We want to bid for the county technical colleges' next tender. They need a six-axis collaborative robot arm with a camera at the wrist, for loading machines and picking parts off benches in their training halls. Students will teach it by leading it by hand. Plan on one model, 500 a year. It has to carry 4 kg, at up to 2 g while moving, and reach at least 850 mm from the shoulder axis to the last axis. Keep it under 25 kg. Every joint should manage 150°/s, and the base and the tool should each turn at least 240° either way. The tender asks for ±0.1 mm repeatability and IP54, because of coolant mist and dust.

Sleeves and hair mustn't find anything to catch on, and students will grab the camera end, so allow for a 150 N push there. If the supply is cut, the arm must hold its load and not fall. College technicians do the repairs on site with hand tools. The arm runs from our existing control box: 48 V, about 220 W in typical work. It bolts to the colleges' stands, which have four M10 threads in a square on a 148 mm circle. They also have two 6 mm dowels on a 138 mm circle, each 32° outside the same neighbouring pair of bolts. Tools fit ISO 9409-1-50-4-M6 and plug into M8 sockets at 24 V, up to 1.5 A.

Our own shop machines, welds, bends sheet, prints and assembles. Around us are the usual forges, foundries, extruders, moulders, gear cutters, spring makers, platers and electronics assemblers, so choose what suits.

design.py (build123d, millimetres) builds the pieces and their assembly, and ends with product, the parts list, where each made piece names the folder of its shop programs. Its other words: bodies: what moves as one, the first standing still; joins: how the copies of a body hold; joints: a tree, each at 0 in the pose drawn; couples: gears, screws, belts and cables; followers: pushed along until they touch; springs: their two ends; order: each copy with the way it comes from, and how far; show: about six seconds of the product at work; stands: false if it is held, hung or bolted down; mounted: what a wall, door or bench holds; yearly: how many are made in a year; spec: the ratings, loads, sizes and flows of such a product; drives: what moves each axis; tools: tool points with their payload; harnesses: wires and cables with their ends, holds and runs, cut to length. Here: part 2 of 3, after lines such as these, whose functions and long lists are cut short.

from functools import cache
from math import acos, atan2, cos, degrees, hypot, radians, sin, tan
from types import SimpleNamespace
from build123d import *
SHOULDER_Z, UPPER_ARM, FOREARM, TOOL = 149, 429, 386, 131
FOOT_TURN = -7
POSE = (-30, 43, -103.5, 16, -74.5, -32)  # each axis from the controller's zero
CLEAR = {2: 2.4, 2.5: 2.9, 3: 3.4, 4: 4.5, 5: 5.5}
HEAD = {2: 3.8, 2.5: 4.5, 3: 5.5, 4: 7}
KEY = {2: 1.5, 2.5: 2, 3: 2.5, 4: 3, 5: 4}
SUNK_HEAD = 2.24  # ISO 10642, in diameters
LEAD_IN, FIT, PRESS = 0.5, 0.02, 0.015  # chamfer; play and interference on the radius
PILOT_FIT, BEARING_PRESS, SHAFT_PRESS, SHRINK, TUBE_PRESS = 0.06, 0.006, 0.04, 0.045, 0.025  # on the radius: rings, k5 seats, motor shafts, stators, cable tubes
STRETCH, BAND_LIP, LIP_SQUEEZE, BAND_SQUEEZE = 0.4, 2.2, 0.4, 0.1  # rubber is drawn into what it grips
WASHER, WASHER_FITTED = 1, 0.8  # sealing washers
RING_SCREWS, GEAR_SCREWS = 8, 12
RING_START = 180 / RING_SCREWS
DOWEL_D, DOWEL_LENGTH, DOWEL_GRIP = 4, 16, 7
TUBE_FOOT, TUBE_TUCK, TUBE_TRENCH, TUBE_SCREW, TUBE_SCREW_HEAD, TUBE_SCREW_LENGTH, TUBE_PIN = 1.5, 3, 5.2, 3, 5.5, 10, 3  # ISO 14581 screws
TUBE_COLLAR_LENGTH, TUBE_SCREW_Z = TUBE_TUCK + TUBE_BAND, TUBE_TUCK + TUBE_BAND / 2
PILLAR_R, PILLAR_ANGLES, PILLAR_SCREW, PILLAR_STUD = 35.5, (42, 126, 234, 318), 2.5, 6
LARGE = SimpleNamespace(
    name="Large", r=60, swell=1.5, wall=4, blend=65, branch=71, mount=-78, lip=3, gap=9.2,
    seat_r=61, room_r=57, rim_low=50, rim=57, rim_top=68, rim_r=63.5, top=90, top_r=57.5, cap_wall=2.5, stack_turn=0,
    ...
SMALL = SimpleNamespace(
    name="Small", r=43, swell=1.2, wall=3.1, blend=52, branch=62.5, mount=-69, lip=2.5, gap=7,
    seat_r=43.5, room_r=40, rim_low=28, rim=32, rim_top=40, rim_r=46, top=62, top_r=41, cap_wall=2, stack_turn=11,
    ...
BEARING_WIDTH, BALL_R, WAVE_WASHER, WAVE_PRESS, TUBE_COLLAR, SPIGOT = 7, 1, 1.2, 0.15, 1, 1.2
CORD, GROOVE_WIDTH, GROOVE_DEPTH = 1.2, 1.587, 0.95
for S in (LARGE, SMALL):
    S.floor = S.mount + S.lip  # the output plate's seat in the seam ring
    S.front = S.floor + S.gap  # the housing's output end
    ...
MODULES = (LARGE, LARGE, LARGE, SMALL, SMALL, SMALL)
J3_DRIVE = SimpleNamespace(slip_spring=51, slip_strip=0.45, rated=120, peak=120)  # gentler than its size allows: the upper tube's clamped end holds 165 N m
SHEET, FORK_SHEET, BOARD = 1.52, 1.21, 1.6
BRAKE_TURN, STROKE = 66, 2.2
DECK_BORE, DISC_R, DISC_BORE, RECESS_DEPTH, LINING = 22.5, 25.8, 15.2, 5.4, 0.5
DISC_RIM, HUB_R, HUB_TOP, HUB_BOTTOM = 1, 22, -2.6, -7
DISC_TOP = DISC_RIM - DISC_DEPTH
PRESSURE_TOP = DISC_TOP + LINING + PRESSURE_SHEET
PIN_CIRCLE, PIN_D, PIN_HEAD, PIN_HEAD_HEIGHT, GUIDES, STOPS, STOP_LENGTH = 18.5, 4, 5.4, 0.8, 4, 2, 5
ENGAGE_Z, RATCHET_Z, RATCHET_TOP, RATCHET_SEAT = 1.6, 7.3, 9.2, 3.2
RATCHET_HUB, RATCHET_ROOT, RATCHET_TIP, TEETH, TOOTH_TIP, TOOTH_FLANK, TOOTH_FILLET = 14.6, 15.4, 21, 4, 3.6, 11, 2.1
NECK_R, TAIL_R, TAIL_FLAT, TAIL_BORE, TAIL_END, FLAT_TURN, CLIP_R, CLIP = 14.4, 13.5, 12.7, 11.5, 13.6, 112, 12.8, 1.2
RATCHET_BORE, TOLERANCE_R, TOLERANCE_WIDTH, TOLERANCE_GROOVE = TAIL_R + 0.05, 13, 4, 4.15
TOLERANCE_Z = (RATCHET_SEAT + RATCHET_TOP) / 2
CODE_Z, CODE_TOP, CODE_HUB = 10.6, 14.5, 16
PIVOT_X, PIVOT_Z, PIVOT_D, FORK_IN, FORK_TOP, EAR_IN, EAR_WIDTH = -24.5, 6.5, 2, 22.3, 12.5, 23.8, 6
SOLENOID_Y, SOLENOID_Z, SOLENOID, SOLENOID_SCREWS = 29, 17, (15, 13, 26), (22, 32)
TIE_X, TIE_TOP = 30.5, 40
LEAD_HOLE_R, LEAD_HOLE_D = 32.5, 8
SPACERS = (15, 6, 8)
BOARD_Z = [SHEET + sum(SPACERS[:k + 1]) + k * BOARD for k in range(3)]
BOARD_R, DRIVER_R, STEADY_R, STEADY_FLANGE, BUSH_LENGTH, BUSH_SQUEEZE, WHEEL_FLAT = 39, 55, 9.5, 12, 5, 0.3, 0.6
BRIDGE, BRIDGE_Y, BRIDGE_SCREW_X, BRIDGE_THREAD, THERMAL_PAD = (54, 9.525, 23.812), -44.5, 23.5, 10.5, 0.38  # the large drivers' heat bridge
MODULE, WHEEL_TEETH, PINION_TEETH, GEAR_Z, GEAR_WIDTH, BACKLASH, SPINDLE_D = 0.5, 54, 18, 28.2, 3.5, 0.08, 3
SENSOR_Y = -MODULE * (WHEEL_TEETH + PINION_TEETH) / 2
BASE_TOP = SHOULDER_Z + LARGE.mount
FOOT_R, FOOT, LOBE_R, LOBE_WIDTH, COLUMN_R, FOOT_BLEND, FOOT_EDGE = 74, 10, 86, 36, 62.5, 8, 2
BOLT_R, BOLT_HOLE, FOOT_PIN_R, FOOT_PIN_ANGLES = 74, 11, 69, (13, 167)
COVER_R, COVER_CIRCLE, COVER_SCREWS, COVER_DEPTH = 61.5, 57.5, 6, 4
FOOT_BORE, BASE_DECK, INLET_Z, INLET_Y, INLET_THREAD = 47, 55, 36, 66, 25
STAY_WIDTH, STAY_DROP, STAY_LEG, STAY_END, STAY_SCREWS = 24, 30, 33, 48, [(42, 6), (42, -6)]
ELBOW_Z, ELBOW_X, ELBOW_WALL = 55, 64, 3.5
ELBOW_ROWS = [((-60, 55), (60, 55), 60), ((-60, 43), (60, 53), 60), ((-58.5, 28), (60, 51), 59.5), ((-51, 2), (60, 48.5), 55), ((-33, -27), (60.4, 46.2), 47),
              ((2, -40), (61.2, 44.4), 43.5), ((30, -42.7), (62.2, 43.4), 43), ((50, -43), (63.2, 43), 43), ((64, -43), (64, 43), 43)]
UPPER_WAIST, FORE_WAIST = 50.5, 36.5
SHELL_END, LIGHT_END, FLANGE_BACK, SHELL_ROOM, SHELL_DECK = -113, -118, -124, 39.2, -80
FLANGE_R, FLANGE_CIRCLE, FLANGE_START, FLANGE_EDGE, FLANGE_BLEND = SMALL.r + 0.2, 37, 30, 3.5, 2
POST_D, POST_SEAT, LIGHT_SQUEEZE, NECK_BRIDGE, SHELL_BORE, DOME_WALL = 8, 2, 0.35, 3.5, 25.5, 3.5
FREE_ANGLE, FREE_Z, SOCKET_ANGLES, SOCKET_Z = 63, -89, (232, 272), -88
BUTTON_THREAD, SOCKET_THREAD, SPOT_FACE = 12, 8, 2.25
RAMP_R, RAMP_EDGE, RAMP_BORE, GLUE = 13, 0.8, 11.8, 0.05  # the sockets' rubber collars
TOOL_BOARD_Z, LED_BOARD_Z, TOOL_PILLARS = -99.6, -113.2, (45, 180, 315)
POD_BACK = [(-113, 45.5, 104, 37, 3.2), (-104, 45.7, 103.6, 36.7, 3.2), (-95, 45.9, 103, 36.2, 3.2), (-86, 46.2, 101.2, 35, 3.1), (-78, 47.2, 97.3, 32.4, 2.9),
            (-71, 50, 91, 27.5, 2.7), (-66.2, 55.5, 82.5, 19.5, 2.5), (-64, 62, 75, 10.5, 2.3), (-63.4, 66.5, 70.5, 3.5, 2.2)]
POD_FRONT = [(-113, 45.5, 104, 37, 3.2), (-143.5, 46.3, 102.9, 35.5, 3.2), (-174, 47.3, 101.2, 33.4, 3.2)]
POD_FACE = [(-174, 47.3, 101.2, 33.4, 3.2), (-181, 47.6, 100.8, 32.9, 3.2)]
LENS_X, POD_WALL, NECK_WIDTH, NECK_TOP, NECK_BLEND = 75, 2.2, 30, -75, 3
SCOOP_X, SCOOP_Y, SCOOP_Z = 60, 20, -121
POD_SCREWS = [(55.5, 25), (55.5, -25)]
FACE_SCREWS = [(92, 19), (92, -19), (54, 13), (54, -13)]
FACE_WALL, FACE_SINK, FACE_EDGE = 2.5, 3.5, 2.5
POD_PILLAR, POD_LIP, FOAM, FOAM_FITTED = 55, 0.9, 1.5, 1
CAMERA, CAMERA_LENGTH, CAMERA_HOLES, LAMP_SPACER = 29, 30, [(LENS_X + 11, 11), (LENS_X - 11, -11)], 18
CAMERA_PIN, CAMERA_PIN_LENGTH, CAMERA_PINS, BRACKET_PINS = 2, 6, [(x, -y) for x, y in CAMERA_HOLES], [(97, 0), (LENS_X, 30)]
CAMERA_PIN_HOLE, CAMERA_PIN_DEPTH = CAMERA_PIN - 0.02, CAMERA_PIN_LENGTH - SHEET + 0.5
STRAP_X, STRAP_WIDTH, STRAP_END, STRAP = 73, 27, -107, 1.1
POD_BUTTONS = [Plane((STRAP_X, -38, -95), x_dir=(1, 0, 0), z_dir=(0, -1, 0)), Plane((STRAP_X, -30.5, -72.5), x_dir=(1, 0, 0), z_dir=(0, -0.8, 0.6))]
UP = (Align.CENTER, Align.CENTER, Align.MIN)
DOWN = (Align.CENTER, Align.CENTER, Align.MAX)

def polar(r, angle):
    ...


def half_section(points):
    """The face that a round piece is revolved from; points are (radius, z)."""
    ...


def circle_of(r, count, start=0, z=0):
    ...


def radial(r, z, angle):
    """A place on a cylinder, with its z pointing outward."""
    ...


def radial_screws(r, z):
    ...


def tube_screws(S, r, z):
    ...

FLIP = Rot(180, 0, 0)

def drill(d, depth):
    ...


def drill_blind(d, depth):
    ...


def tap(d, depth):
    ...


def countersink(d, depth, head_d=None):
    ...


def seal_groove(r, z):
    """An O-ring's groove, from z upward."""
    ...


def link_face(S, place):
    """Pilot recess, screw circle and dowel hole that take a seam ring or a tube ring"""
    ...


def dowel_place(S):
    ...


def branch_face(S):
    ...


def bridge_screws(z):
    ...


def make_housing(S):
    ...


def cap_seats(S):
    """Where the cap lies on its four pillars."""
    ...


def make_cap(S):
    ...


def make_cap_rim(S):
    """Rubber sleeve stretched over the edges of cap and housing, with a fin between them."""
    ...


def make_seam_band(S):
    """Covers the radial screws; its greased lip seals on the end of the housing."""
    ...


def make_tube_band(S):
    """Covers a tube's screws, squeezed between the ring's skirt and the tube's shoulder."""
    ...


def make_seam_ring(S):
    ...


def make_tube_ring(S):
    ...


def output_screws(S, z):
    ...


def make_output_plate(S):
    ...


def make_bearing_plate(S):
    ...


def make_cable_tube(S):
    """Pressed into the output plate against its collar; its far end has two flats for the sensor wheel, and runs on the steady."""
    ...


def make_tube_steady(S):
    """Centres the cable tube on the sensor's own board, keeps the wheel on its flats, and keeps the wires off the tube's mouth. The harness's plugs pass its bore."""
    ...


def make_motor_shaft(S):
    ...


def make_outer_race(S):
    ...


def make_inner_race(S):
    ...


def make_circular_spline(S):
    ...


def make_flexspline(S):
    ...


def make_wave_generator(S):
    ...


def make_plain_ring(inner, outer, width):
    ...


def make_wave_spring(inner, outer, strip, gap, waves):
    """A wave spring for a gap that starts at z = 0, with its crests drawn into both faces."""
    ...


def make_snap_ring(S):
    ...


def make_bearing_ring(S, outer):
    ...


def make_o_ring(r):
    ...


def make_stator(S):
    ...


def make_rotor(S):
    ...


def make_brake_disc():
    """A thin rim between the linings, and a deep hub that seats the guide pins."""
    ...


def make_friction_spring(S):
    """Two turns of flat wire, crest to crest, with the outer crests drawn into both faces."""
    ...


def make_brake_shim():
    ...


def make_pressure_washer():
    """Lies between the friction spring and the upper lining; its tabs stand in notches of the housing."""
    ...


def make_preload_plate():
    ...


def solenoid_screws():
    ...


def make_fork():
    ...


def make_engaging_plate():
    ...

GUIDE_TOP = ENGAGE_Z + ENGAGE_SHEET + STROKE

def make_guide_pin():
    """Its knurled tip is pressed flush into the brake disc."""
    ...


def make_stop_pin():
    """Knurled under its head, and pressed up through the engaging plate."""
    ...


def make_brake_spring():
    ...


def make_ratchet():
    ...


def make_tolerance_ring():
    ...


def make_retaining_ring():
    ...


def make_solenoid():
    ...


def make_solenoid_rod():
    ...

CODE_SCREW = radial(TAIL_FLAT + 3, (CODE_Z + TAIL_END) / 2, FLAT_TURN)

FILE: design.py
def make_code_disc():
    """Lies on the motor shaft's end; its set screw bears on one of the shaft's flats."""
    with BuildPart() as disc:
        bore = TAIL_R + FIT
        revolve(half_section([(TAIL_BORE, TAIL_END), (bore, TAIL_END), (bore, CODE_Z), (CODE_HUB, CODE_Z), (CODE_HUB, TAIL_END), (RATCHET_TIP, TAIL_END), (RATCHET_TIP, CODE_TOP), (TAIL_BORE, CODE_TOP)]))
        with Locations(CODE_SCREW * lift(1)):
            drill(2, 5)
    return disc.part


def gear_outline(teeth):
    """Involute teeth of 20 degrees, the first on +x."""
    pitch, edges = MODULE * teeth / 2, []
    base, root, tip = pitch * cos(radians(20)), pitch - 1.25 * MODULE, pitch + MODULE
    involute = lambda r: degrees(tan(acos(base / r)) - acos(base / r))
    half = lambda r: degrees((1.5708 * MODULE - BACKLASH) / 2 / pitch) + involute(pitch) - involute(max(r, base))
    start = max(base, root)
    for k in range(teeth):
        at = lambda r, side, k=k: polar(r, 360 * k / teeth + side * half(r))
        edges += [Edge.make_three_point_arc(at(start, side), at(pitch, side), at(tip, side)) for side in (-1, 1)]
        edges += [Edge.make_line(at(root, side), at(start, side)) for side in (-1, 1) if start > root]
        edges += [Edge.make_line(at(tip, -1), at(tip, 1)), Edge.make_line(at(root, 1), at(root, -1, k + 1))]
    return Face(Wire(edges))


def make_sensor_wheel(S):
    """A push fit on the cable tube's flats."""
    with BuildPart() as wheel:
        extrude(gear_outline(WHEEL_TEETH), GEAR_WIDTH, dir=(0, 0, 1))
        with BuildSketch():
            Circle(S.tube_r - 0.1 + FIT)
            Rectangle(2 * (S.tube_r - WHEEL_FLAT) + FIT, 3 * S.tube_r, mode=Mode.INTERSECT)
        extrude(amount=GEAR_WIDTH, mode=Mode.SUBTRACT)
    return wheel.part


def make_sensor_pinion():
    with BuildPart() as pinion:
        bore = SPINDLE_D / 2 - PRESS
        extrude(gear_outline(PINION_TEETH), GEAR_WIDTH, dir=(0, 0, 1))
        revolve(half_section([(0, 0), (bore + 0.25, 0), (bore, 0.25), (bore, GEAR_WIDTH), (0, GEAR_WIDTH)]), mode=Mode.SUBTRACT)
    return pinion.part


def make_output_sensor():
    with BuildPart() as case:
        Cylinder(6, 6, align=UP)
        revolve(half_section([(0, 0), (1.53, 0), (1.53, 1.95), (4, 1.95), (4, 4.05), (1.53, 4.05), (1.53, 6), (0, 6)]), mode=Mode.SUBTRACT)
    return case.part


def make_sensor_spindle():
    with BuildPart() as spindle:
        r, low = SPINDLE_D / 2, GEAR_Z - BOARD_Z[2] - BOARD
        revolve(half_section([(0, low), (r, low), (r, 2), (3.8, 2), (3.8, 4), (r, 4), (r, 6.5), (0, 6.5)]))
    return spindle.part


def joint_board_outline(bore, r=BOARD_R, harness=32):
    """Round, on four pillars, with notches for the harness, the motor leads and the solenoid."""
    with BuildSketch() as outline:
        Circle(r)
        Circle(bore, mode=Mode.SUBTRACT)
        for turn, start, width in ((0, TIE_X - 2, harness), (90, LEAD_HOLE_R - 4, 12), (BRAKE_TURN + 90, SOLENOID_Y - SOLENOID[1] / 2 - 0.5, SOLENOID[0] + 1)):
            with Locations(Rot(0, 0, turn) * Pos(start, 0)):
                RectangleRounded(r, width, 1.5, align=(Align.MIN, Align.CENTER), mode=Mode.SUBTRACT)
        with Locations(*(polar(PILLAR_R, angle) for angle in PILLAR_ANGLES)):
            Circle(1.35, mode=Mode.SUBTRACT)
    return outline.sketch


def make_encoder_board():
    with BuildPart() as board:
        extrude(joint_board_outline(LARGE.tube_r + 1.5), BOARD)
    return board.part


def make_driver_board():
    """It fills the large housing: the bridge's transistors and the capacitors stand outside the other boards."""
    with BuildPart() as board:
        with BuildSketch():
            add(joint_board_outline(LARGE.tube_r + 1, DRIVER_R, 22))
            with Locations(*(Rot(0, 0, angle) * Pos(LARGE.cap_circle + 5, 0) for angle in LARGE.cap_angles)):
                SlotCenterToCenter(10, 7.5, mode=Mode.SUBTRACT)
            with Locations(*bridge_screws(0)):
                Circle(1.6, mode=Mode.SUBTRACT)
        extrude(amount=BOARD)
    return board.part


def make_wrist_driver_board():
    with BuildPart() as board:
        extrude(joint_board_outline(SMALL.tube_r + 1), BOARD)
    return board.part


def make_heat_bridge():
    """Stands on the deck under the transistors, and leads their 4 W into the casting with 8 K across it and its pad."""
    with BuildPart() as bridge:
        with Locations((0, BRIDGE_Y)):
            Box(*BRIDGE, align=UP)
        with Locations(*bridge_screws(BRIDGE[2])):
            drill(CLEAR[3], BRIDGE[2])
    return bridge.part


def make_thermal_pad():
    with BuildPart() as pad:
        with BuildSketch():
            with Locations((0, BRIDGE_Y)):
                Rectangle(BRIDGE[0], BRIDGE[1] + 0.5)
            with Locations(*bridge_screws(0)):
                Circle(CLEAR[3] / 2, mode=Mode.SUBTRACT)
        extrude(amount=THERMAL_PAD)
    return pad.part


def make_control_board():
    with BuildPart() as board:
        with BuildSketch():
            add(joint_board_outline(STEADY_R))
            for turn, start, width in ((0, 14.5, 32), (90, 16.5, 18)):  # over the driver's plugs
                with Locations(Rot(0, 0, turn) * Pos(start, 0)):
                    RectangleRounded(30, width, 1.5, align=(Align.MIN, Align.CENTER), mode=Mode.SUBTRACT)
            with Locations((0, SENSOR_Y)):
                Circle(2, mode=Mode.SUBTRACT)
        extrude(amount=BOARD)
    return board.part


def make_grommet(S):
    """Its bore is a tenth narrower than the bundle that it grips."""
    with BuildPart() as grommet:
        lip = S.plug_way + 0.8
        revolve(half_section([(S.bundle_r + 1, -1), (lip, -1), (lip, 0), (S.plug_way, 0), (S.plug_way, BOARD), (lip, BOARD),
                              (lip, BOARD + 1), (S.bundle_r + 1, BOARD + 1), (S.bundle_r, BOARD), (S.bundle_r, 0)]))
    return grommet.part


def make_cable_bush(S):
    """Closed round the threaded harness and pushed into the steady, which squeezes it onto the wires."""
    with BuildPart() as bush:
        r, lip, low = S.plug_way + BUSH_SQUEEZE, S.plug_way + 1.2, BOARD - BUSH_LENGTH
        revolve(half_section([(S.bundle_r + 2, low), (r - 1, low), (r, low + 1), (r, BOARD), (lip, BOARD),
                              (lip, BOARD + 1), (S.bundle_r + 1, BOARD + 1), (S.bundle_r, BOARD), (S.bundle_r, 0)]))
    return bush.part


# ======== Base, tubes and elbow

def base_body():
    with BuildPart() as body:
        with BuildSketch() as foot:
            Circle(FOOT_R)
            with PolarLocations(0, 4, 45):
                Polygon((0, -LOBE_WIDTH * 0.9), (LOBE_R, -LOBE_WIDTH / 2), (LOBE_R, LOBE_WIDTH / 2), (0, LOBE_WIDTH * 0.9), align=None)
            fillet(foot.vertices().filter_by(lambda v: abs(v.Y) > 1 and hypot(v.X, v.Y) < FOOT_R + 1), 10)
            fillet(foot.vertices().filter_by(lambda v: hypot(v.X, v.Y) > LOBE_R), 5)
        extrude(amount=FOOT, taper=3)
        fillet(body.edges().group_by(Axis.Z)[-1], FOOT_EDGE)
        with BuildSketch(Plane.XZ):
            with BuildLine():
                Polyline((COLUMN_R + FOOT_BLEND, FOOT), (0, FOOT), (0, BASE_TOP), (LARGE.r, BASE_TOP), (COLUMN_R, FOOT + 1.5 * FOOT_BLEND))
                RadiusArc((COLUMN_R + FOOT_BLEND, FOOT), (COLUMN_R, FOOT + 1.5 * FOOT_BLEND), 1.7 * FOOT_BLEND)
            make_face()
        revolve()
        with BuildSketch(Plane.XY.offset(FOOT)):  # pad for the inlet socket
            with Locations((0, INLET_Y - 10)):
                RectangleRounded(40, 24, 4)
        extrude(amount=INLET_Z + 9, taper=1.5)
    return body.part


def base_room():
    deck = BASE_DECK
    return [(0, -20), (FOOT_BORE, -20), (FOOT_BORE, FOOT), (COLUMN_R - 5, FOOT + 6), (LARGE.r - 4, deck - 4), (LARGE.r - 8, deck), (LARGE.ring_bore, deck), (LARGE.ring_bore, BASE_TOP + 20), (0, BASE_TOP + 20)]


BASE_FACE, INLET = Pos(0, 0, BASE_TOP), radial(INLET_Y, INLET_Z, 90)
EARTH, STAY = Pos(42.5, 0, BASE_DECK) * FLIP, Pos(0, 0, BASE_DECK) * Rot(0, 0, 225)


def stay_screws(z):
    return [STAY * Pos(x, y, z) * FLIP for x, y in STAY_SCREWS]


def make_base():
    with BuildPart() as base:
        add(base_body())
        revolve(half_section(base_room()), mode=Mode.SUBTRACT)
        link_face(LARGE, BASE_FACE)
        with Locations(*circle_of(BOLT_R, 4, 45, FOOT + 20)):
            drill(BOLT_HOLE, FOOT + 20)
            drill(20, 20.5)
        with Locations(*((*polar(FOOT_PIN_R, angle), FOOT + 10) for angle in FOOT_PIN_ANGLES)):
            drill(6, FOOT + 10)
        with Locations(FLIP):  # the cover's recess
            drill(2 * COVER_R + 0.6, COVER_DEPTH)
        seal_groove(LARGE.ring_seal, COVER_DEPTH)
        with Locations(*(place * FLIP for place in circle_of(COVER_CIRCLE, COVER_SCREWS, z=COVER_DEPTH))):
            tap(3, 6)
        with Locations(INLET):
            Box(2 * INLET_Z - 2 * FOOT - 10, 50, 10, align=UP, mode=Mode.SUBTRACT)
            Box(40, 50, 10, align=(Align.MAX, Align.CENTER, Align.MIN), mode=Mode.SUBTRACT)
            drill(INLET_THREAD, 14)
        with Locations(EARTH, *stay_screws(0)):
            tap(4, 8)
    return base.part


def make_base_cover():
    with BuildPart() as cover:
        with BuildSketch():
            Circle(COVER_R)
            with PolarLocations(COVER_CIRCLE, COVER_SCREWS):
                Circle(CLEAR[3] / 2, mode=Mode.SUBTRACT)
        extrude(amount=SHEET)
    return cover.part


def make_cable_stay():
    """Hangs under the base's deck and holds the harness low on the axis, so that the first joint's twist spreads over 183 mm"""
    with BuildPart() as stay:
        with BuildSketch(Plane.XZ) as side:
            tip, low, back = -STAY_WIDTH / 2, -STAY_DROP - SHEET, STAY_LEG + SHEET
            Polygon((tip, low), (back, low), (back, -SHEET), (STAY_END, -SHEET), (STAY_END, 0), (STAY_LEG, 0), (STAY_LEG, -STAY_DROP), (tip, -STAY_DROP), align=None)
            for corner, radius in (((STAY_LEG, -STAY_DROP), SHEET), ((back, -SHEET), SHEET), ((back, low), 2 * SHEET), ((STAY_LEG, 0), 2 * SHEET)):
                fillet(side.vertices().sort_by_distance(corner)[0], radius)
        extrude(amount=STAY_WIDTH / 2, both=True)
        Hole(LARGE.plug_way)
        with Locations(*STAY_SCREWS):
            Hole(CLEAR[4] / 2)
    return stay.part


def tube_length(S, link):
    return link - 2 * (S.branch + TUBE_FOOT) - (ELBOW_X - S.branch if S is SMALL else 0)


def waisted(r, waist, low, high):
    """The side of a tube that narrows to its middle."""
    middle, half = (low + high) / 2, (high - low) / 2
    return Edge.make_spline([(waist + (r - waist) * share, 0, middle + half * t) for t, share in ((-1, 1), (-0.5, 0.38), (0, 0), (0.5, 0.38), (1, 1))])


def tube_socket(S):
    """How far a tube ring's plug reaches into the tube."""
    return S.floor + S.plug - S.tube_end


def tube_section(S, length, waist, stock=0):
    """Half section of an arm tube; with stock, of its casting."""
    collar, socket = TUBE_COLLAR_LENGTH, tube_socket(S)
    outside, inside = waisted(S.r + stock, waist + stock, collar, length - collar), waisted(S.r - S.tube_wall - 1.1, waist - S.tube_wall, socket + 9, length - socket - 9)
    edges = [*(outside.trim(k / 6, (k + 1) / 6) for k in range(6)), inside]
    for t, end, way in ((0, 0, 1), (1, length, -1)):
        steps = [(S.collar_r, collar), (S.collar_r, 0), (S.plate_r + LEAD_IN, 0), (S.plate_r + LEAD_IN, TUBE_TUCK), (S.plate_r, TUBE_TUCK + LEAD_IN), (S.plate_r, socket + 1)]
        if stock:
            steps[:5] = [(S.r + stock, collar - stock), (S.collar_r + stock, collar - 2 * stock), (S.collar_r + stock, 0), (S.plate_r - stock, 0), (S.plate_r - stock, socket + 1 - stock)]
        edges += Wire.make_polygon([outside @ t, *((r, 0, end + way * z) for r, z in steps), inside @ t], close=False).edges()
    return Face(Wire(edges))


def tube_holes(S, length):
    """The places of a tube's screws, and of its two pins."""
    ends = (Pos(), lift(length) * FLIP * Rot(0, 0, S.far_turn))
    return [end * place for end in ends for place in tube_screws(S, S.collar_r, TUBE_SCREW_Z)], [end * radial(S.collar_r, TUBE_SCREW_Z, 0) for end in ends]


def make_arm_tube(S, length, waist):
    screws, pins = tube_holes(S, length)
    with BuildPart() as tube:
        revolve(Rot(0, 0, RING_START) * tube_section(S, length, waist))
        with Locations(*screws):
            countersink(TUBE_SCREW, 5, TUBE_SCREW_HEAD)
        with Locations(*pins):
            drill(TUBE_PIN + 2 * PRESS, 5)
    return tube.part


def make_upper_tube():
    return make_arm_tube(LARGE, tube_length(LARGE, UPPER_ARM), UPPER_WAIST)


def make_forearm_tube():
    return make_arm_tube(SMALL, tube_length(SMALL, FOREARM), FORE_WAIST)


ELBOW_LARGE, ELBOW_SMALL = Pos(0, 0, ELBOW_Z), Pos(ELBOW_X, 0, 0) * Rot(0, 90, 0)


@cache
def elbow_body(wall=0):
    sections = []
    for (x0, z0), (x1, z1), half in ELBOW_ROWS:
        across = Vector(x1 - x0, 0, z1 - z0)
        plane, long = Plane(((x0 + x1) / 2, 0, (z0 + z1) / 2), x_dir=across, z_dir=across.cross(Vector(0, 1, 0))), across.length / 2
        points = [plane.from_local_coords(((long - wall) * cos(radians(t)), (half - wall) * sin(radians(t)))) for t in range(0, 360, 15)]
        sections.append(Wire([Edge.make_spline(points, periodic=True, parameters=list(range(25)))]))
    return Solid.make_loft(sections)


def elbow_room():
    with BuildPart() as room:
        add(elbow_body(ELBOW_WALL))
        split(bisect_by=Plane.XY.offset(ELBOW_Z - LARGE.flange), keep=Keep.BOTTOM)
        split(bisect_by=Plane.YZ.offset(ELBOW_X - SMALL.flange), keep=Keep.BOTTOM)
        for S, face in ((LARGE, ELBOW_LARGE), (SMALL, ELBOW_SMALL)):
            with Locations(face):
                Cylinder(S.flange_bore, 2 * S.flange + 20)
    return room.part


def make_elbow():
    with BuildPart() as elbow:
        add(elbow_body())
        add(elbow_room(), mode=Mode.SUBTRACT)
        link_face(LARGE, ELBOW_LARGE)
        link_face(SMALL, ELBOW_SMALL)
    return elbow.part


# ======== End module and camera pod

def pod_outline(z, inner, outer, half, fullness, inset=0):
    middle, deep = (inner + outer) / 2, (outer - inner) / 2 - inset
    points = []
    for t in range(0, 360, 15):
        c, s = polar(1, t)
        reach = (abs(c) ** fullness + abs(s) ** fullness) ** (-1 / fullness)
        points.append((middle + deep * c * reach, (half - inset) * s * reach, z))
    across = Vector(0, points[1][1], 0)
    return Wire([Edge.make_spline(side, [way * across, -way * across], parameters=list(range(13)), scale=False) for side, way in ((points[:13], 1), (points[12:] + points[:1], -1))])


def pod_loft(rows, inset=0):
    return Solid.make_loft([pod_outline(*row, inset) for row in rows])


def pod_dome(inset=0):
    """The pod's rounded back, shrunk or grown all round by inset."""
    z0, inner0, outer0, half0, _ = POD_BACK[0]
    middle = (inner0 + outer0) / 2
    kx, ky, kz = 1 - inset / (outer0 - middle), 1 - inset / half0, 1 - inset / (POD_BACK[-1][0] - z0)
    return pod_loft([(z0 + (z - z0) * kz, middle + (inner - middle) * kx, middle + (outer - middle) * kx, half * ky, n) for z, inner, outer, half, n in POD_BACK])


END_FACE = Pos(0, 0, SMALL.mount)
FREE_BUTTON = radial(SMALL.r - 0.8, FREE_Z, FREE_ANGLE)
SOCKETS = [radial(SMALL.r - 0.5, SOCKET_Z, angle) for angle in SOCKET_ANGLES]


def end_shell_body():
    with BuildPart() as body:
        with Locations((0, 0, SHELL_END)):
            Cone(SMALL.r + 0.4, SMALL.r - 0.4, SMALL.mount - SHELL_END, align=UP)
        with BuildSketch(Plane.YZ.offset(SMALL.r - 8)) as neck:
            with Locations((0, SHELL_END)):
                Trapezoid(NECK_WIDTH + 2, NECK_TOP - SHELL_END, 88, align=(Align.CENTER, Align.MIN))
            fillet(neck.vertices().group_by(Axis.Y)[-1], 6)
        extrude(amount=24)
        fillet(body.edges().filter_by(lambda e: SHELL_END + 1 < (e @ 0.5).Z < NECK_TOP + 0.1 and hypot((e @ 0.5).X, (e @ 0.5).Y) < SMALL.r + 1), NECK_BLEND)
        add(pod_dome())
    return body.part


def end_shell_room():
    """The hollows of shell and pod, open toward the tool, and the closed passage between them"""
    with BuildPart() as room:
        with Locations((0, 0, SHELL_END)):
            Cone(SHELL_ROOM + 0.5, SHELL_ROOM - 0.7, SHELL_DECK - SHELL_END, align=UP)
        add(pod_dome(DOME_WALL))
        with BuildSketch(Plane.YZ.offset(SMALL.r - 12)):
            with Locations((0, SHELL_END + NECK_BRIDGE)):
                Trapezoid(NECK_WIDTH - 8, 26, 87, align=(Align.CENTER, Align.MIN))
        extrude(amount=30)
        with BuildSketch(Plane.XY.offset(SHELL_END)):  # screw bosses
            with PolarLocations(FLANGE_CIRCLE + 2, 4, FLANGE_START):
                SlotCenterToCenter(4, 7)
            for x, y in POD_SCREWS + FACE_SCREWS + BRACKET_PINS:
                with Locations(Pos(x, y) * Rot(0, 0, degrees(atan2(y, x - LENS_X))) * Pos(5, 0)):
                    SlotCenterToCenter(10, 6.5)
        extrude(amount=50, taper=-1.5, mode=Mode.SUBTRACT)
    return room.part


def make_end_shell():
    with BuildPart() as shell:
        add(end_shell_body())
        add(end_shell_room(), mode=Mode.SUBTRACT)
        link_face(SMALL, END_FACE)
        with Locations(END_FACE):
            drill(2 * SHELL_BORE, SMALL.mount - SHELL_DECK)
        with Locations(*(place * FLIP for place in circle_of(FLANGE_CIRCLE, 4, FLANGE_START, SHELL_END)), *(Pos(x, y, SHELL_END) * FLIP for x, y in POD_SCREWS)):
            tap(3, 9.5)
        with Locations(*from_below(circle_of(FLANGE_CIRCLE, 4, FLANGE_START, SHELL_END))):  # seats of the flange's posts
            drill(POST_D, POST_SEAT)
        with Locations(*from_below(face_screws(SHELL_END))):
            tap(PILLAR_SCREW, PILLAR_STUD)
        with Locations(*from_below(bracket_pins(SHELL_END))):
            drill_blind(CAMERA_PIN_HOLE, CAMERA_PIN_DEPTH)
        with Locations(*from_below(tool_pillars(SHELL_DECK))):
            drill(PILLAR_SCREW, SMALL.mount - SHELL_DECK)
        for place, thread in ((FREE_BUTTON, BUTTON_THREAD), *((socket, SOCKET_THREAD) for socket in SOCKETS)):
            with Locations(place):
                Cylinder(thread / 2 + SPOT_FACE, 3, align=UP, mode=Mode.SUBTRACT)
                drill(thread, 7)
        with Locations(*POD_BUTTONS):
            drill(BUTTON_THREAD, 9)
    return shell.part


def face_screws(z):
    return [Pos(x, y, z) for x, y in FACE_SCREWS]


def bracket_pins(z):
    return [Pos(x, y, z) for x, y in BRACKET_PINS]


def tool_pillars(z):
    return [Pos(*polar(SMALL.ring_circle - 2, angle), z) for angle in TOOL_PILLARS]


def make_button_strap():
    with BuildPart() as strap:
        add(pod_dome(-STRAP))
        with BuildSketch(Plane.XZ):
            with Locations((STRAP_X, STRAP_END + 40)):
                SlotOverall(80, STRAP_WIDTH, rotation=90)
        extrude(amount=50, both=True, mode=Mode.INTERSECT)
        with Locations(*POD_BUTTONS):
            Cylinder(BUTTON_THREAD / 2 + 2.5, 4, align=DOWN)
            Cylinder(BUTTON_THREAD / 2 + SPOT_FACE, 3, align=UP, mode=Mode.SUBTRACT)
            drill(BUTTON_THREAD + 0.4, 9)
        add(pod_dome(-0.08), mode=Mode.SUBTRACT)
    return strap.part


def make_socket_collar():
    """Rubber ramp up to the height of a tool socket's cap, in the first socket's place."""
    place, height = SOCKETS[0], SMALL.mount - SHELL_END
    with BuildPart() as collar:
        with Locations((0, 0, SHELL_END)):
            Cone(SMALL.r + 0.4 + RAMP_EDGE, SMALL.r - 0.4 + RAMP_EDGE, height, align=UP)
        with Locations(place * lift(-1)):
            Cone(RAMP_R, 7, 5.5, align=UP)
        with Locations(place * lift(-3)):
            Cylinder(RAMP_R, 9, align=UP, mode=Mode.INTERSECT)
        with Locations((0, 0, SHELL_END)):
            Cone(SMALL.r + 0.4 + GLUE, SMALL.r - 0.4 + GLUE, height, align=UP, mode=Mode.SUBTRACT)
        with Locations(place * lift(6)):
            drill(RAMP_BORE, 12)
    return collar.part


def make_gap_strip():
    """Fills the gap between pod and flange under the neck, as far as the flange's rounded edge; its lip presses on the flange."""
    low, high, step, r = FLANGE_BACK + FLANGE_EDGE, SHELL_END - GLUE, LIGHT_END - LIGHT_SQUEEZE - GLUE, FLANGE_R - BAND_SQUEEZE
    with BuildPart() as strip:
        with Locations((FLANGE_R + 1, 0, low)):
            Box(12, NECK_WIDTH, high - low, align=UP)
        add(pod_loft(POD_FRONT, -GLUE), mode=Mode.SUBTRACT)
        add(Solid.revolve(half_section([(0, low - 1), (r, low - 1), (r, step), (r + 0.3, step), (r + 0.3, high + 1), (0, high + 1)]), 360, Axis.Z), rotation=(0, 0, 90), mode=Mode.SUBTRACT)
    return strip.part


def make_light_ring():
    """Translucent silicone: it spreads the light and, squeezed by an eighth, seals the flange to the shell."""
    with BuildPart() as ring:
        low, high, bore = LIGHT_END - LIGHT_SQUEEZE, SHELL_END + LIGHT_SQUEEZE, FLANGE_CIRCLE + POST_D / 2
        revolve(half_section([(bore + 0.1, low), (SMALL.r + 0.2, low), (SMALL.r + 0.35, high), (bore, high)]))
    return ring.part


ISO_BOSS, ISO_RECESS, ISO_CIRCLE, ISO_PINS = 31.5, 15.75, 25, (0, 270)  # ISO 9409-1-50-4-M6
FLANGE_PROFILE = [(0, 6 - TOOL), (ISO_RECESS, 6 - TOOL), (ISO_RECESS, LEAD_IN - TOOL), (ISO_RECESS + LEAD_IN, -TOOL), (ISO_BOSS - LEAD_IN, -TOOL), (ISO_BOSS, LEAD_IN - TOOL),
                  (ISO_BOSS, FLANGE_BACK), (FLANGE_R, FLANGE_BACK), (FLANGE_R, LIGHT_END),
                  (20, LIGHT_END), (20, LIGHT_END - 4.5), (0, LIGHT_END - 4.5)]  # the back is hollow


def make_tool_flange():
    with BuildPart() as flange:
        revolve(half_section(FLANGE_PROFILE))
        for r, blend in ((ISO_BOSS, FLANGE_BLEND), (FLANGE_R, FLANGE_EDGE)):
            fillet(flange.edges().filter_by(GeomType.CIRCLE).sort_by_distance((r, 0, FLANGE_BACK))[0], blend)
        with Locations(*circle_of(FLANGE_CIRCLE, 4, FLANGE_START, LIGHT_END)):  # posts take the tool's load past the light ring
            Cylinder(POST_D / 2 - PILOT_FIT, SHELL_END + POST_SEAT - LIGHT_END, align=UP)
        with Locations(*(place * FLIP for place in circle_of(ISO_CIRCLE, 4, 45, -TOOL))):
            tap(6, 8.5)
        with Locations(*(Pos(*polar(ISO_CIRCLE, angle), -TOOL) * FLIP for angle in ISO_PINS)):
            drill(6, 7)
            drill(5.8, 8)
        with Locations(*(place * FLIP for place in circle_of(FLANGE_CIRCLE, 4, FLANGE_START, FLANGE_BACK))):
            drill(6.5, 3)
            drill(CLEAR[3], SHELL_END + POST_SEAT - FLANGE_BACK)
    return flange.part


def make_tool_board():
    with BuildPart() as board:
        with BuildSketch():
            Circle(33)
            Circle(SMALL.plug_way, mode=Mode.SUBTRACT)
            for angle, width in ((0, 20), (FREE_ANGLE + 5, 8), (sum(SOCKET_ANGLES) / 2, 16)):  # ways for the leads
                with Locations(Rot(0, 0, angle) * Pos(26, 0)):
                    RectangleRounded(20, width, 2, align=(Align.MIN, Align.CENTER), mode=Mode.SUBTRACT)
            with PolarLocations(FLANGE_CIRCLE, 4, FLANGE_START):
                Circle(5, mode=Mode.SUBTRACT)
            with Locations(*tool_pillars(0)):
                Circle(1.35, mode=Mode.SUBTRACT)
        extrude(amount=BOARD)
    return board.part


def make_led_board():
    with BuildPart() as board:
        with BuildSketch():
            Circle(38)
            Circle(25.5, mode=Mode.SUBTRACT)
            with PolarLocations(FLANGE_CIRCLE, 4, FLANGE_START):
                Circle(4.5, mode=Mode.SUBTRACT)
            with Locations(*tool_pillars(0)):
                Circle(1.35, mode=Mode.SUBTRACT)
        extrude(amount=BOARD)
    return board.part


def pod_scoops(inset=0):
    """The two flutes that lead to the pod's screws, or with an inset the walls round them."""
    with BuildPart() as scoops:
        with BuildSketch(Plane.XY.offset(SCOOP_Z + inset)):
            with Locations((SCOOP_X - 15, SCOOP_Y + 15), (SCOOP_X - 15, -SCOOP_Y - 15)):
                RectangleRounded(30 + 2 * inset, 30 + 2 * inset, 5 + inset)
        extrude(amount=-65, taper=-0.8)
    return scoops.part


def pod_section(row, inset):
    """The pod's section at one of its rows, less the scoops."""
    face = Face(pod_outline(*row, inset))
    return (face - pod_scoops(inset)).face() if row[0] < SCOOP_Z else face


def camera_shell_body():
    front = POD_FRONT[-1][0]
    with BuildPart() as body:
        add(pod_loft(POD_FRONT))
        add(pod_scoops(), mode=Mode.SUBTRACT)
        extrude(pod_section(POD_FRONT[-1], POD_LIP), FOAM_FITTED, dir=(0, 0, 1), mode=Mode.SUBTRACT)  # the face gasket's bed
        with Locations(*face_screws(front)):
            Cylinder(PILLAR_SCREW, FOAM_FITTED, align=UP)
    return body.part


def camera_shell_room():
    front = POD_FRONT[-1][0]
    with BuildPart() as room:
        add(pod_loft(POD_FRONT, POD_WALL))
        split(bisect_by=Plane.XY.offset(front + FOAM_FITTED + POD_WALL))
        add(pod_scoops(POD_WALL), mode=Mode.SUBTRACT)
        with BuildSketch(Plane.XY.offset(SHELL_END)):
            for x, y in POD_SCREWS:
                with Locations((x, y * 1.2)):
                    SlotCenterToCenter(abs(y) * 0.4, 6.4, rotation=90)
        extrude(amount=SCOOP_Z - SHELL_END, taper=-1, mode=Mode.SUBTRACT)
        extrude(pod_section(POD_FRONT[0], POD_LIP), FOAM_FITTED, dir=(0, 0, -1))  # the pod gasket's bed
        with Locations(*((x, y, SHELL_END) for x, y in POD_SCREWS)):
            Cylinder(2.9, FOAM_FITTED, align=DOWN, mode=Mode.SUBTRACT)
            Cone(CLEAR[3] / 2, CLEAR[3] / 2 + 0.15, SHELL_END - SCOOP_Z, align=DOWN)
        with Locations(*face_screws(front)):
            Cone(2.8, 2.7, CAMERA_Z - POD_PILLAR - front, align=UP, mode=Mode.SUBTRACT)
            Cone(CLEAR[PILLAR_SCREW] / 2, CLEAR[PILLAR_SCREW] / 2 + 0.1, 6, align=UP)
        with Locations((LENS_X, 0, front + FOAM_FITTED)):
            Cone(20, 20.2, 2 * POD_WALL, align=UP)
    return room.part


def make_camera_shell():
    with BuildPart() as shell:
        add(camera_shell_body())
        add(camera_shell_room(), mode=Mode.SUBTRACT)
    return shell.part


def make_pod_gasket():
    with BuildPart() as gasket:
        outer, inner = (pod_outline(0, *POD_FRONT[0][1:], inset) for inset in (POD_LIP + 0.15, POD_LIP + 2.3))
        extrude(Face(outer, [inner]), FOAM, dir=(0, 0, 1))
    return gasket.part


def make_face_gasket():
    with BuildPart() as gasket:
        extrude(lift(-POD_FRONT[-1][0]) * pod_section(POD_FRONT[-1], POD_LIP + 0.15), FOAM, dir=(0, 0, 1))
        with BuildSketch():
            with Locations((LENS_X, 0)):
                Circle(20.3)
            with Locations(*FACE_SCREWS):
                Circle(PILLAR_SCREW + 0.1)
        extrude(amount=FOAM, mode=Mode.SUBTRACT)
    return gasket.part


def camera_face_body():
    back, front = POD_FACE[0][0], POD_FACE[-1][0]
    with BuildPart() as body:
        add(pod_loft(POD_FACE))
        fillet(body.faces().sort_by(Axis.Z)[0].edges(), FACE_EDGE)
        add(pod_scoops(), mode=Mode.SUBTRACT)
        with Locations(*(Pos(x, y, front) * FLIP for x, y in FACE_SCREWS)):
            Cone(2.6, 2.9, FACE_SINK, align=DOWN, mode=Mode.SUBTRACT)
            Cone(CLEAR[PILLAR_SCREW] / 2, CLEAR[PILLAR_SCREW] / 2 + 0.15, back - front, align=DOWN, mode=Mode.SUBTRACT)
        with Locations(Pos(LENS_X, 0, front) * FLIP):
            Cone(9, 11, 1.2, align=DOWN, mode=Mode.SUBTRACT)
            drill(18, FACE_WALL)
        with Locations(Pos(LENS_X + 10, -25, front) * FLIP):
            Cone(3.3, 3.7, 1, align=DOWN, mode=Mode.SUBTRACT)
    return body.part


def camera_face_room():
    with BuildPart() as room:
        add(pod_loft(POD_FACE, POD_WALL))
        split(bisect_by=Plane.XY.offset(POD_FACE[-1][0] + FACE_WALL))
        add(pod_scoops(POD_WALL), mode=Mode.SUBTRACT)
        with Locations(*((x, y, POD_FACE[-1][0]) for x, y in FACE_SCREWS)):
            Cone(4.5, 3.9, 8, align=UP, mode=Mode.SUBTRACT)
    return room.part

def make_camera_face():
    """Translucent plate before the ring light, with the lens opening and a shallow round recess."""
    with BuildPart() as face:
        add(camera_face_body())
        add(camera_face_room(), mode=Mode.SUBTRACT)
    return face.part


def make_camera_bracket():
    with BuildPart() as bracket:
        with BuildSketch():
            for x, y in FACE_SCREWS + BRACKET_PINS:
                SlotCenterPoint(((LENS_X + x) / 2, y / 2), (x, y), 6.5)
            with Locations((LENS_X, 0)):
                RectangleRounded(CAMERA + 1, CAMERA + 1, 2)
                RectangleRounded(15, 17, 2, mode=Mode.SUBTRACT)
            with Locations(*FACE_SCREWS, *CAMERA_HOLES):
                Circle(CLEAR[2.5] / 2, mode=Mode.SUBTRACT)
            with Locations(*BRACKET_PINS, *CAMERA_PINS):
                Circle(CAMERA_PIN / 2 + PRESS, mode=Mode.SUBTRACT)
        extrude(amount=SHEET)
    return bracket.part


def camera_threads():
    return [Pos(x - LENS_X, -y, z) * turn for x, y in CAMERA_HOLES for z, turn in ((0, FLIP), (CAMERA_LENGTH, Pos()))]


def make_camera():
    with BuildPart() as camera:
        with BuildSketch():
            RectangleRounded(CAMERA, CAMERA, 2)
        extrude(amount=CAMERA_LENGTH)
        with Locations((0, 0, CAMERA_LENGTH)):
            Cylinder(10, 10, align=UP)
            Cylinder(8.5, 32, align=UP)
        with Locations(*camera_threads()):
            drill(PILLAR_SCREW, 7.5)
        with Locations(*(Pos(x - LENS_X, -y) * FLIP for x, y in CAMERA_PINS)):
            drill(CAMERA_PIN_HOLE, CAMERA_PIN_DEPTH)
    return camera.part


def make_lamp_board():
    with BuildPart() as board:
        with BuildSketch():
            Circle(21)
            Circle(9.5, mode=Mode.SUBTRACT)
            with Locations(*((x - LENS_X, y) for x, y in CAMERA_HOLES)):
                Circle(1.35, mode=Mode.SUBTRACT)
        extrude(amount=BOARD)
    return board.part


# ======== Bought fittings and fasteners

def make_button():
    with BuildPart() as button:
        r = BUTTON_THREAD / 2
        revolve(half_section([(0, -10), (r - 1, -10), (r - 1, -8), (r, -8), (r, 0), (r + 2, 0), (r + 2, 0.6), (r + 0.5, 1.4), (r - 1.2, 1.4), (r - 1.2, 0.8), (r - 1.6, 0.8), (r - 1.8, 1.7), (0, 1.9)]))
    return button.part


def make_tool_socket():
    """M8 panel socket with its slotted cap screwed on."""
    with BuildPart() as socket:
        Cylinder(SOCKET_THREAD / 2, 9, align=DOWN)
        with BuildSketch():
            RegularPolygon(5.8, 6)
        extrude(amount=4.5)
        with Locations((0, 0, 4.5)):
            Box(1.2, 8, 1.2, align=DOWN, mode=Mode.SUBTRACT)
    return socket.part


def make_inlet_socket():
    with BuildPart() as socket:  # M23 hybrid socket
        Cylinder(INLET_THREAD / 2, 10, align=DOWN)
        with BuildSketch():
            RegularPolygon(16, 6)
        extrude(amount=4)
        Cylinder(11.5, 20, align=UP)
        with Locations((0, 0, 20)):
            drill(19.5, 12)
        with Locations(*circle_of(6.5, 10, z=8), *circle_of(2.5, 3, z=8)):
            Cylinder(0.6, 8, align=UP)
    return socket.part


def hex_socket(key, top, depth):
    outline = Wire.make_polygon([(*polar(key / 2 / cos(radians(30)), 60 * k), top) for k in range(6)])
    extrude(Face(outline), depth, dir=(0, 0, -1), mode=Mode.SUBTRACT)


def make_cap_screw(d, length):
    with BuildPart() as screw:
        revolve(half_section([(0, -length), (d / 2, -length), (d / 2, 0), (HEAD[d] / 2, 0), (HEAD[d] / 2, d), (0, d)]))
        hex_socket(KEY[d], d, 0.55 * d)
    return screw.part


def make_sunk_screw(d, length):
    with BuildPart() as screw:
        revolve(half_section([(0, -length), (d / 2, -length), (d / 2, (1 - SUNK_HEAD) * d / 2), (SUNK_HEAD * d / 2, 0), (0, 0)]))
        hex_socket(d / 2 + 0.5, 0, 0.44 * d)
    return screw.part


def make_tube_screw():
    with BuildPart() as screw:
        r, head = TUBE_SCREW / 2, TUBE_SCREW_HEAD / 2
        revolve(half_section([(0, -TUBE_SCREW_LENGTH), (r, -TUBE_SCREW_LENGTH), (r, r - head), (head, 0), (0, 0)]))
        hex_socket(2.3, 0, 1)  # hexalobular T10
    return screw.part


def make_set_screw(d, length):
    with BuildPart() as screw:
        Cylinder(d / 2, length, align=DOWN)
        chamfer(screw.edges().sort_by(Axis.Z)[0], 0.12 * d)
        hex_socket(0.45 * d, 0, 0.6 * d)
    return screw.part


def make_button_screw(d, length):
    with BuildPart() as screw:
        revolve(half_section([(0, -length), (d / 2, -length), (d / 2, 0), (0.95 * d, 0), (0.87 * d, 0.22 * d), (0.42 * d, 0.55 * d), (0, 0.55 * d)]))
        hex_socket(d / 2 + 0.5, 0.55 * d, 0.35 * d)
    return screw.part


def make_dowel(d, length):
    with BuildPart() as dowel:
        Cylinder(d / 2, length, align=UP)
        chamfer(dowel.edges().filter_by(GeomType.CIRCLE), d / 10)
    return dowel.part


def spacer_thread(length):
    return min(length - 0.7, 7.5)


def make_spacer(d, length):
    """Hexagon spacer with a stud below and a thread above."""
    with BuildPart() as spacer:
        with BuildSketch():
            RegularPolygon(HEAD[d] / 2, 6, major_radius=False, rotation=30)
        extrude(amount=length)
        Cylinder(d / 2, PILLAR_STUD, align=DOWN)
        with Locations((0, 0, length)):
            drill(d, spacer_thread(length))
    return spacer.part


# ======== Where the modules stand

def on_face(S, face):
    """A module's frame, from the link face that its ring lies on."""
    return face * Pos(0, 0, -S.mount)


def next_wrist(module, angle):
    return module * Rot(0, 0, angle) * Pos(0, 0, SMALL.mount) * Rot(0, 0, 180) * branch_face(SMALL).inverse()


BASE = Rot(0, 0, FOOT_TURN)
J1 = on_face(LARGE, BASE * BASE_FACE) * Rot(0, 0, 180 + POSE[0])
J2 = on_face(LARGE, J1 * branch_face(LARGE)) * Rot(0, 0, 180 + POSE[1])
J3 = J2 * Pos(UPPER_ARM, 0, 0) * Rot(0, 0, 180)
ELBOW = J3 * Pos(0, 0, LARGE.mount - ELBOW_Z) * Rot(0, 0, 180 + POSE[2])
J4 = ELBOW * Pos(FOREARM, 0, 0) * Rot(0, 180, 0)
J5 = next_wrist(J4, POSE[3])
J6 = next_wrist(J5, POSE[4])
END = J6 * Rot(0, 0, 180 + POSE[5])
HOUSINGS = [J1, J2, J3, J4, J5, J6]
OUTPUTS = [on_face(S, face) for S, face in zip(MODULES, (BASE * BASE_FACE, J1 * branch_face(LARGE), ELBOW * ELBOW_LARGE, J5 * branch_face(SMALL), J6 * branch_face(SMALL), END * END_FACE))]
STACKS = [place * Rot(0, 0, S.stack_turn) * Pos(0, 0, S.deck) for S, place in zip(MODULES, HOUSINGS)]
BRAKES = [place * Rot(0, 0, BRAKE_TURN) for place in STACKS]
UPPER_ENDS = [on_face(LARGE, place * branch_face(LARGE)) for place in (J2, J3)]
FORE_ENDS = [on_face(SMALL, face) for face in (ELBOW * ELBOW_SMALL, J4 * branch_face(SMALL))]
CAMERA_Z = SHELL_END - SHEET
LAMP_Z = CAMERA_Z - CAMERA_LENGTH - LAMP_SPACER - BOARD


def copies(piece, frames, *places):
    return [frame * place * piece for frame in frames for place in places or [Pos()]]


def lift(z):
    return Pos(0, 0, z)


def from_below(places):
    return [place * FLIP for place in places]


def stack_pillars(z):
    return [Rot(0, 0, angle) * Pos(PILLAR_R, 0, z) for angle in PILLAR_ANGLES]


def cap_pillars(S, length):
    return [place * lift(-length) for place, own in zip(cap_seats(S), S.cap_pillars) if own == length]


if __name__ == "__main__":
    L, S = LARGE, SMALL
    large, small, large_out, small_out = HOUSINGS[:3], HOUSINGS[3:], OUTPUTS[:3], OUTPUTS[3:]
    dowel, board_screw, button, pillar_18 = make_dowel(DOWEL_D, DOWEL_LENGTH), make_cap_screw(2.5, 6), make_button(), make_spacer(2.5, 18)
    tube_screw, tube_pin, camera_pin = make_tube_screw(), make_dowel(TUBE_PIN, 10), make_dowel(CAMERA_PIN, CAMERA_PIN_LENGTH)
    sunk_4x12, link_seal = make_sunk_screw(4, 12), make_o_ring(L.ring_seal)
    washer_3, washer_25, squeezed = make_plain_ring(1.5, 3, WASHER), make_plain_ring(1.25, 2.5, WASHER), (WASHER_FITTED - WASHER) / 2
    pod_seats, face_seats = from_below([Pos(x, y, SCOOP_Z) for x, y in POD_SCREWS]), from_below(face_screws(POD_FACE[-1][0] + FACE_SINK))
    assembly = Compound(children=[
        BASE * make_base(),  # Base-1
        BASE * lift(COVER_DEPTH - SHEET) * make_base_cover(),  # Base cover-1
        *copies(make_button_screw(3, 6), [BASE], *from_below(circle_of(COVER_CIRCLE, COVER_SCREWS, z=COVER_DEPTH - SHEET))),  # Cover screw
        BASE * INLET * make_inlet_socket(),  # Inlet socket-1
        BASE * EARTH * lift(1) * make_cap_screw(4, 6),  # Earth screw-1
        BASE * STAY * make_cable_stay(),  # Cable stay-1
        *copies(make_cap_screw(4, 8), [BASE], *stay_screws(-SHEET)),  # Stay screw
        BASE * STAY * lift(-STAY_DROP - BOARD) * make_grommet(L),  # Grommet-1
        UPPER_ENDS[0] * lift(L.tube_end) * make_upper_tube(),  # Upper tube-1
        ELBOW * make_elbow(),  # Elbow-1
        FORE_ENDS[0] * lift(S.tube_end) * make_forearm_tube(),  # Forearm tube-1
        *copies(make_housing(L), large),  # Large housing
        *copies(make_cap(L), large),  # Large cap
        *copies(make_cap_rim(L), large),  # Large cap rim
        *copies(make_cap_screw(L.cap_screw, 8), large, *(place * lift(L.cap_wall + WASHER_FITTED) for place in cap_seats(L))),  # Large cap screw
        *copies(washer_3, large, *(place * lift(L.cap_wall + squeezed) for place in cap_seats(L))),  # Large sealing washer
        *copies(link_seal, large_out + UPPER_ENDS, lift(L.mount - L.pilot + GROOVE_DEPTH / 2)),  # Large link O-ring
        BASE * lift(COVER_DEPTH + GROOVE_DEPTH / 2) * link_seal,  # Large link O-ring-6
        *copies(make_seam_ring(L), large_out),  # Large seam ring
        *copies(make_seam_band(L), large_out),  # Large seam band
        *copies(make_tube_band(L), UPPER_ENDS),  # Large tube band
        *copies(make_tube_ring(L), UPPER_ENDS),  # Large tube ring
        *copies(make_sunk_screw(L.ring_screw, L.plug_length), UPPER_ENDS, *circle_of(L.ring_circle, RING_SCREWS, RING_START, L.floor + L.plug)),  # Large tube ring screw
        *copies(make_output_plate(L), large_out),  # Large output plate
        *copies(make_cap_screw(L.screw, L.output_length), large_out, *from_below(output_screws(L, L.floor + L.screw + 0.2))),  # Large output screw
        *copies(make_cable_tube(L), large, Rot(0, 0, L.stack_turn)),  # Large cable tube
        *copies(make_sensor_wheel(L), STACKS[:3], lift(GEAR_Z)),  # Large sensor wheel
        *copies(make_circular_spline(L), large_out),  # Large circular spline
        *copies(make_inner_race(L), large_out),  # Large inner race
        *copies(make_outer_race(L), large),  # Large outer race
        *copies(make_flexspline(L), large),  # Large flexspline
        *copies(make_wave_generator(L), large),  # Large wave generator
        *copies(make_cap_screw(L.screw, L.gear_screw_length), large, *from_below(circle_of(L.gear_circle, GEAR_SCREWS, z=L.gear_back - L.race))),  # Large gear screw
        *copies(make_bearing_plate(L), large),  # Large bearing plate
        *copies(make_bearing_ring(L, outer=False), large, *map(lift, L.bearing_z)),  # Large bearing inner ring
        *copies(make_bearing_ring(L, outer=True), large, *map(lift, L.bearing_z)),  # Large bearing outer ring
        *copies(make_wave_spring(L.bearing_r - 3.3, L.bearing_r - 0.3, 0.4, WAVE_WASHER, 3), large, lift(L.bearing_z[0] - WAVE_WASHER)),  # Large wave washer
        *copies(make_snap_ring(L), large, lift(L.snap_z)),  # Large snap ring
        *copies(make_o_ring(L.seal_r[0]), large, lift(L.spline_z - GROOVE_DEPTH / 2)),  # Large front O-ring
        *copies(make_o_ring(L.seal_r[1]), large, lift(L.gear_back + GROOVE_DEPTH / 2)),  # Large rear O-ring
        *copies(make_stator(L), large),  # Large stator
        *copies(make_rotor(L), large),  # Large rotor
        *copies(make_motor_shaft(L), large, Rot(0, 0, L.stack_turn + BRAKE_TURN + FLAT_TURN)),  # Large motor shaft
        *copies(make_housing(S), small),  # Small housing
        *copies(make_cap(S), small),  # Small cap
        *copies(make_cap_rim(S), small),  # Small cap rim
        *copies(make_cap_screw(S.cap_screw, 8), small, *(place * lift(S.cap_wall + WASHER_FITTED) for place in cap_seats(S))),  # Small cap screw
        *copies(washer_25, small, *(place * lift(S.cap_wall + squeezed) for place in cap_seats(S))),  # Small sealing washer
        *copies(make_o_ring(S.ring_seal), small_out + FORE_ENDS, lift(S.mount - S.pilot + GROOVE_DEPTH / 2)),  # Small link O-ring
        *copies(make_seam_ring(S), small_out),  # Small seam ring
        *copies(make_seam_band(S), small_out),  # Small seam band
        *copies(make_tube_band(S), FORE_ENDS),  # Small tube band
        *copies(make_tube_ring(S), FORE_ENDS),  # Small tube ring
        *copies(make_sunk_screw(S.ring_screw, S.plug_length), FORE_ENDS, *circle_of(S.ring_circle, RING_SCREWS, RING_START, S.floor + S.plug)),  # Small tube ring screw
        *copies(make_output_plate(S), small_out),  # Small output plate
        *copies(make_cap_screw(S.screw, S.output_length), small_out, *from_below(output_screws(S, S.floor + S.screw + 0.2))),  # Small output screw
        *copies(make_cable_tube(S), small, Rot(0, 0, S.stack_turn)),  # Small cable tube
        *copies(make_sensor_wheel(S), STACKS[3:], lift(GEAR_Z)),  # Small sensor wheel
        *copies(make_circular_spline(S), small_out),  # Small circular spline
        *copies(make_inner_race(S), small_out),  # Small inner race
        *copies(make_outer_race(S), small),  # Small outer race
        *copies(make_flexspline(S), small),  # Small flexspline
        *copies(make_wave_generator(S), small),  # Small wave generator
        *copies(make_cap_screw(S.screw, S.gear_screw_length), small, *from_below(circle_of(S.gear_circle, GEAR_SCREWS, z=S.gear_back - S.race))),  # Small gear screw
        *copies(make_bearing_plate(S), small),  # Small bearing plate
        *copies(make_bearing_ring(S, outer=False), small, *map(lift, S.bearing_z)),  # Small bearing inner ring
        *copies(make_bearing_ring(S, outer=True), small, *map(lift, S.bearing_z)),  # Small bearing outer ring
        *copies(make_wave_spring(S.bearing_r - 3.3, S.bearing_r - 0.3, 0.3, WAVE_WASHER, 3), small, lift(S.bearing_z[0] - WAVE_WASHER)),  # Small wave washer
        *copies(make_snap_ring(S), small, lift(S.snap_z)),  # Small snap ring
        *copies(make_o_ring(S.seal_r[0]), small, lift(S.spline_z - GROOVE_DEPTH / 2)),  # Small front O-ring
        *copies(make_o_ring(S.seal_r[1]), small, lift(S.gear_back + GROOVE_DEPTH / 2)),  # Small rear O-ring
        *copies(make_stator(S), small),  # Small stator
        *copies(make_rotor(S), small),  # Small rotor
        *copies(make_motor_shaft(S), small, Rot(0, 0, S.stack_turn + BRAKE_TURN + FLAT_TURN)),  # Small motor shaft
        *copies(make_sunk_screw(5, L.ring_length), large_out, *circle_of(L.ring_circle, RING_SCREWS, RING_START, L.floor)),  # Large ring screw
        *copies(sunk_4x12, small_out, *circle_of(S.ring_circle, RING_SCREWS, RING_START, S.floor)),  # Small ring screw
        *copies(sunk_4x12, large_out, *radial_screws(L.collar_r, L.radial_z)),  # Large radial screw
        *copies(make_sunk_screw(3, S.radial_length), small_out, *radial_screws(S.collar_r, S.radial_z)),  # Small radial screw
        *copies(dowel, large_out + UPPER_ENDS, dowel_place(L) * lift(L.mount - L.pilot - DOWEL_GRIP)),  # Dowel
        *copies(dowel, small_out + FORE_ENDS, dowel_place(S) * lift(S.mount - S.pilot - DOWEL_GRIP)),  # Dowel
        *copies(tube_screw, UPPER_ENDS, *tube_screws(L, L.collar_r, L.tube_end + TUBE_SCREW_Z)),  # Tube screw
        *copies(tube_screw, FORE_ENDS, *tube_screws(S, S.collar_r, S.tube_end + TUBE_SCREW_Z)),  # Tube screw
        *copies(tube_pin, UPPER_ENDS, radial(L.collar_r, L.tube_end + TUBE_SCREW_Z, 0) * FLIP),  # Tube pin
        *copies(tube_pin, FORE_ENDS, radial(S.collar_r, S.tube_end + TUBE_SCREW_Z, 0) * FLIP),  # Tube pin
        *copies(make_spacer(3, 70), large, *cap_pillars(L, 70)),  # Large tall pillar
        *copies(make_spacer(3, 65), large, *cap_pillars(L, 65)),  # Large short pillar
        *copies(make_spacer(2.5, 22), small, *cap_pillars(S, 22)),  # Small tall pillar
        *copies(pillar_18, small, *cap_pillars(S, 18)),  # Small short pillar
        *copies(make_brake_disc(), BRAKES),  # Brake disc
        *copies(make_plain_ring(DECK_BORE, DISC_R, LINING), BRAKES, lift(-RECESS_DEPTH), lift(DISC_TOP)),  # Brake lining
        *copies(make_pressure_washer(), BRAKES),  # Pressure washer
        *copies(make_friction_spring(L), BRAKES[:2], lift(PRESSURE_TOP)),  # Friction spring
        BRAKES[2] * lift(PRESSURE_TOP) * make_friction_spring(J3_DRIVE),  # Elbow friction spring-1
        *copies(make_friction_spring(S), BRAKES[3:], lift(PRESSURE_TOP)),  # Wrist friction spring
        *copies(make_brake_shim(), BRAKES),  # Brake shim
        *copies(make_preload_plate(), BRAKES),  # Preload plate
        *copies(make_engaging_plate(), BRAKES),  # Engaging plate
        *copies(make_guide_pin(), BRAKES, *circle_of(PIN_CIRCLE, GUIDES, 45, GUIDE_TOP)),  # Guide pin
        *copies(make_brake_spring(), BRAKES, *circle_of(PIN_CIRCLE, GUIDES, 45, HUB_TOP)),  # Brake spring
        *copies(make_stop_pin(), BRAKES, *from_below(circle_of(PIN_CIRCLE, STOPS, z=ENGAGE_Z))),  # Stop pin
        *copies(make_fork(), BRAKES),  # Brake fork
        *copies(make_dowel(PIVOT_D, 4), BRAKES, *(Pos(PIVOT_X, side * (FORK_IN - 0.4), PIVOT_Z) * Rot(-90 * side, 0, 0) for side in (1, -1))),  # Pivot pin
        *copies(make_solenoid(), BRAKES),  # Solenoid
        *copies(make_solenoid_rod(), BRAKES),  # Solenoid rod
        *copies(make_cap_screw(2, 4), BRAKES, *solenoid_screws()),  # Solenoid screw
        *copies(make_tolerance_ring(), BRAKES, lift(TOLERANCE_Z - TOLERANCE_WIDTH / 2)),  # Tolerance ring
        *copies(make_ratchet(), BRAKES),  # Ratchet
        *copies(make_retaining_ring(), BRAKES, lift(RATCHET_TOP + 0.05)),  # Retaining ring
        *copies(make_code_disc(), BRAKES),  # Encoder disc
        *copies(make_set_screw(2, 3), BRAKES, CODE_SCREW),  # Disc screw
        *copies(make_spacer(2.5, SPACERS[0]), STACKS, *stack_pillars(SHEET)),  # Lower spacer
        *copies(make_spacer(2.5, SPACERS[1]), STACKS, *stack_pillars(BOARD_Z[0] + BOARD)),  # Middle spacer
        *copies(make_spacer(2.5, SPACERS[2]), STACKS, *stack_pillars(BOARD_Z[1] + BOARD)),  # Upper spacer
        *copies(make_encoder_board(), STACKS, lift(BOARD_Z[0])),  # Encoder board
        *copies(make_driver_board(), STACKS[:3], lift(BOARD_Z[1])),  # Driver board
        *copies(make_wrist_driver_board(), STACKS[3:], lift(BOARD_Z[1])),  # Wrist driver board
        *copies(make_heat_bridge(), STACKS[:3]),  # Heat bridge
        *copies(make_thermal_pad(), STACKS[:3], lift((BRIDGE[2] + BOARD_Z[1] - THERMAL_PAD) / 2)),  # Thermal pad
        *copies(make_cap_screw(3, 35), STACKS[:3], *bridge_screws(BOARD_Z[1] + BOARD)),  # Bridge screw
        *copies(make_control_board(), STACKS, lift(BOARD_Z[2])),  # Control board
        *copies(board_screw, STACKS[:3], *stack_pillars(BOARD_Z[2] + BOARD)),  # Stack screw
        *copies(make_tube_steady(L), STACKS[:3], lift(BOARD_Z[2])),  # Large tube steady
        *copies(make_tube_steady(S), STACKS[3:], lift(BOARD_Z[2])),  # Small tube steady
        *copies(make_cable_bush(L), STACKS[:3], lift(BOARD_Z[2] + L.steady_rise)),  # Large cable bush
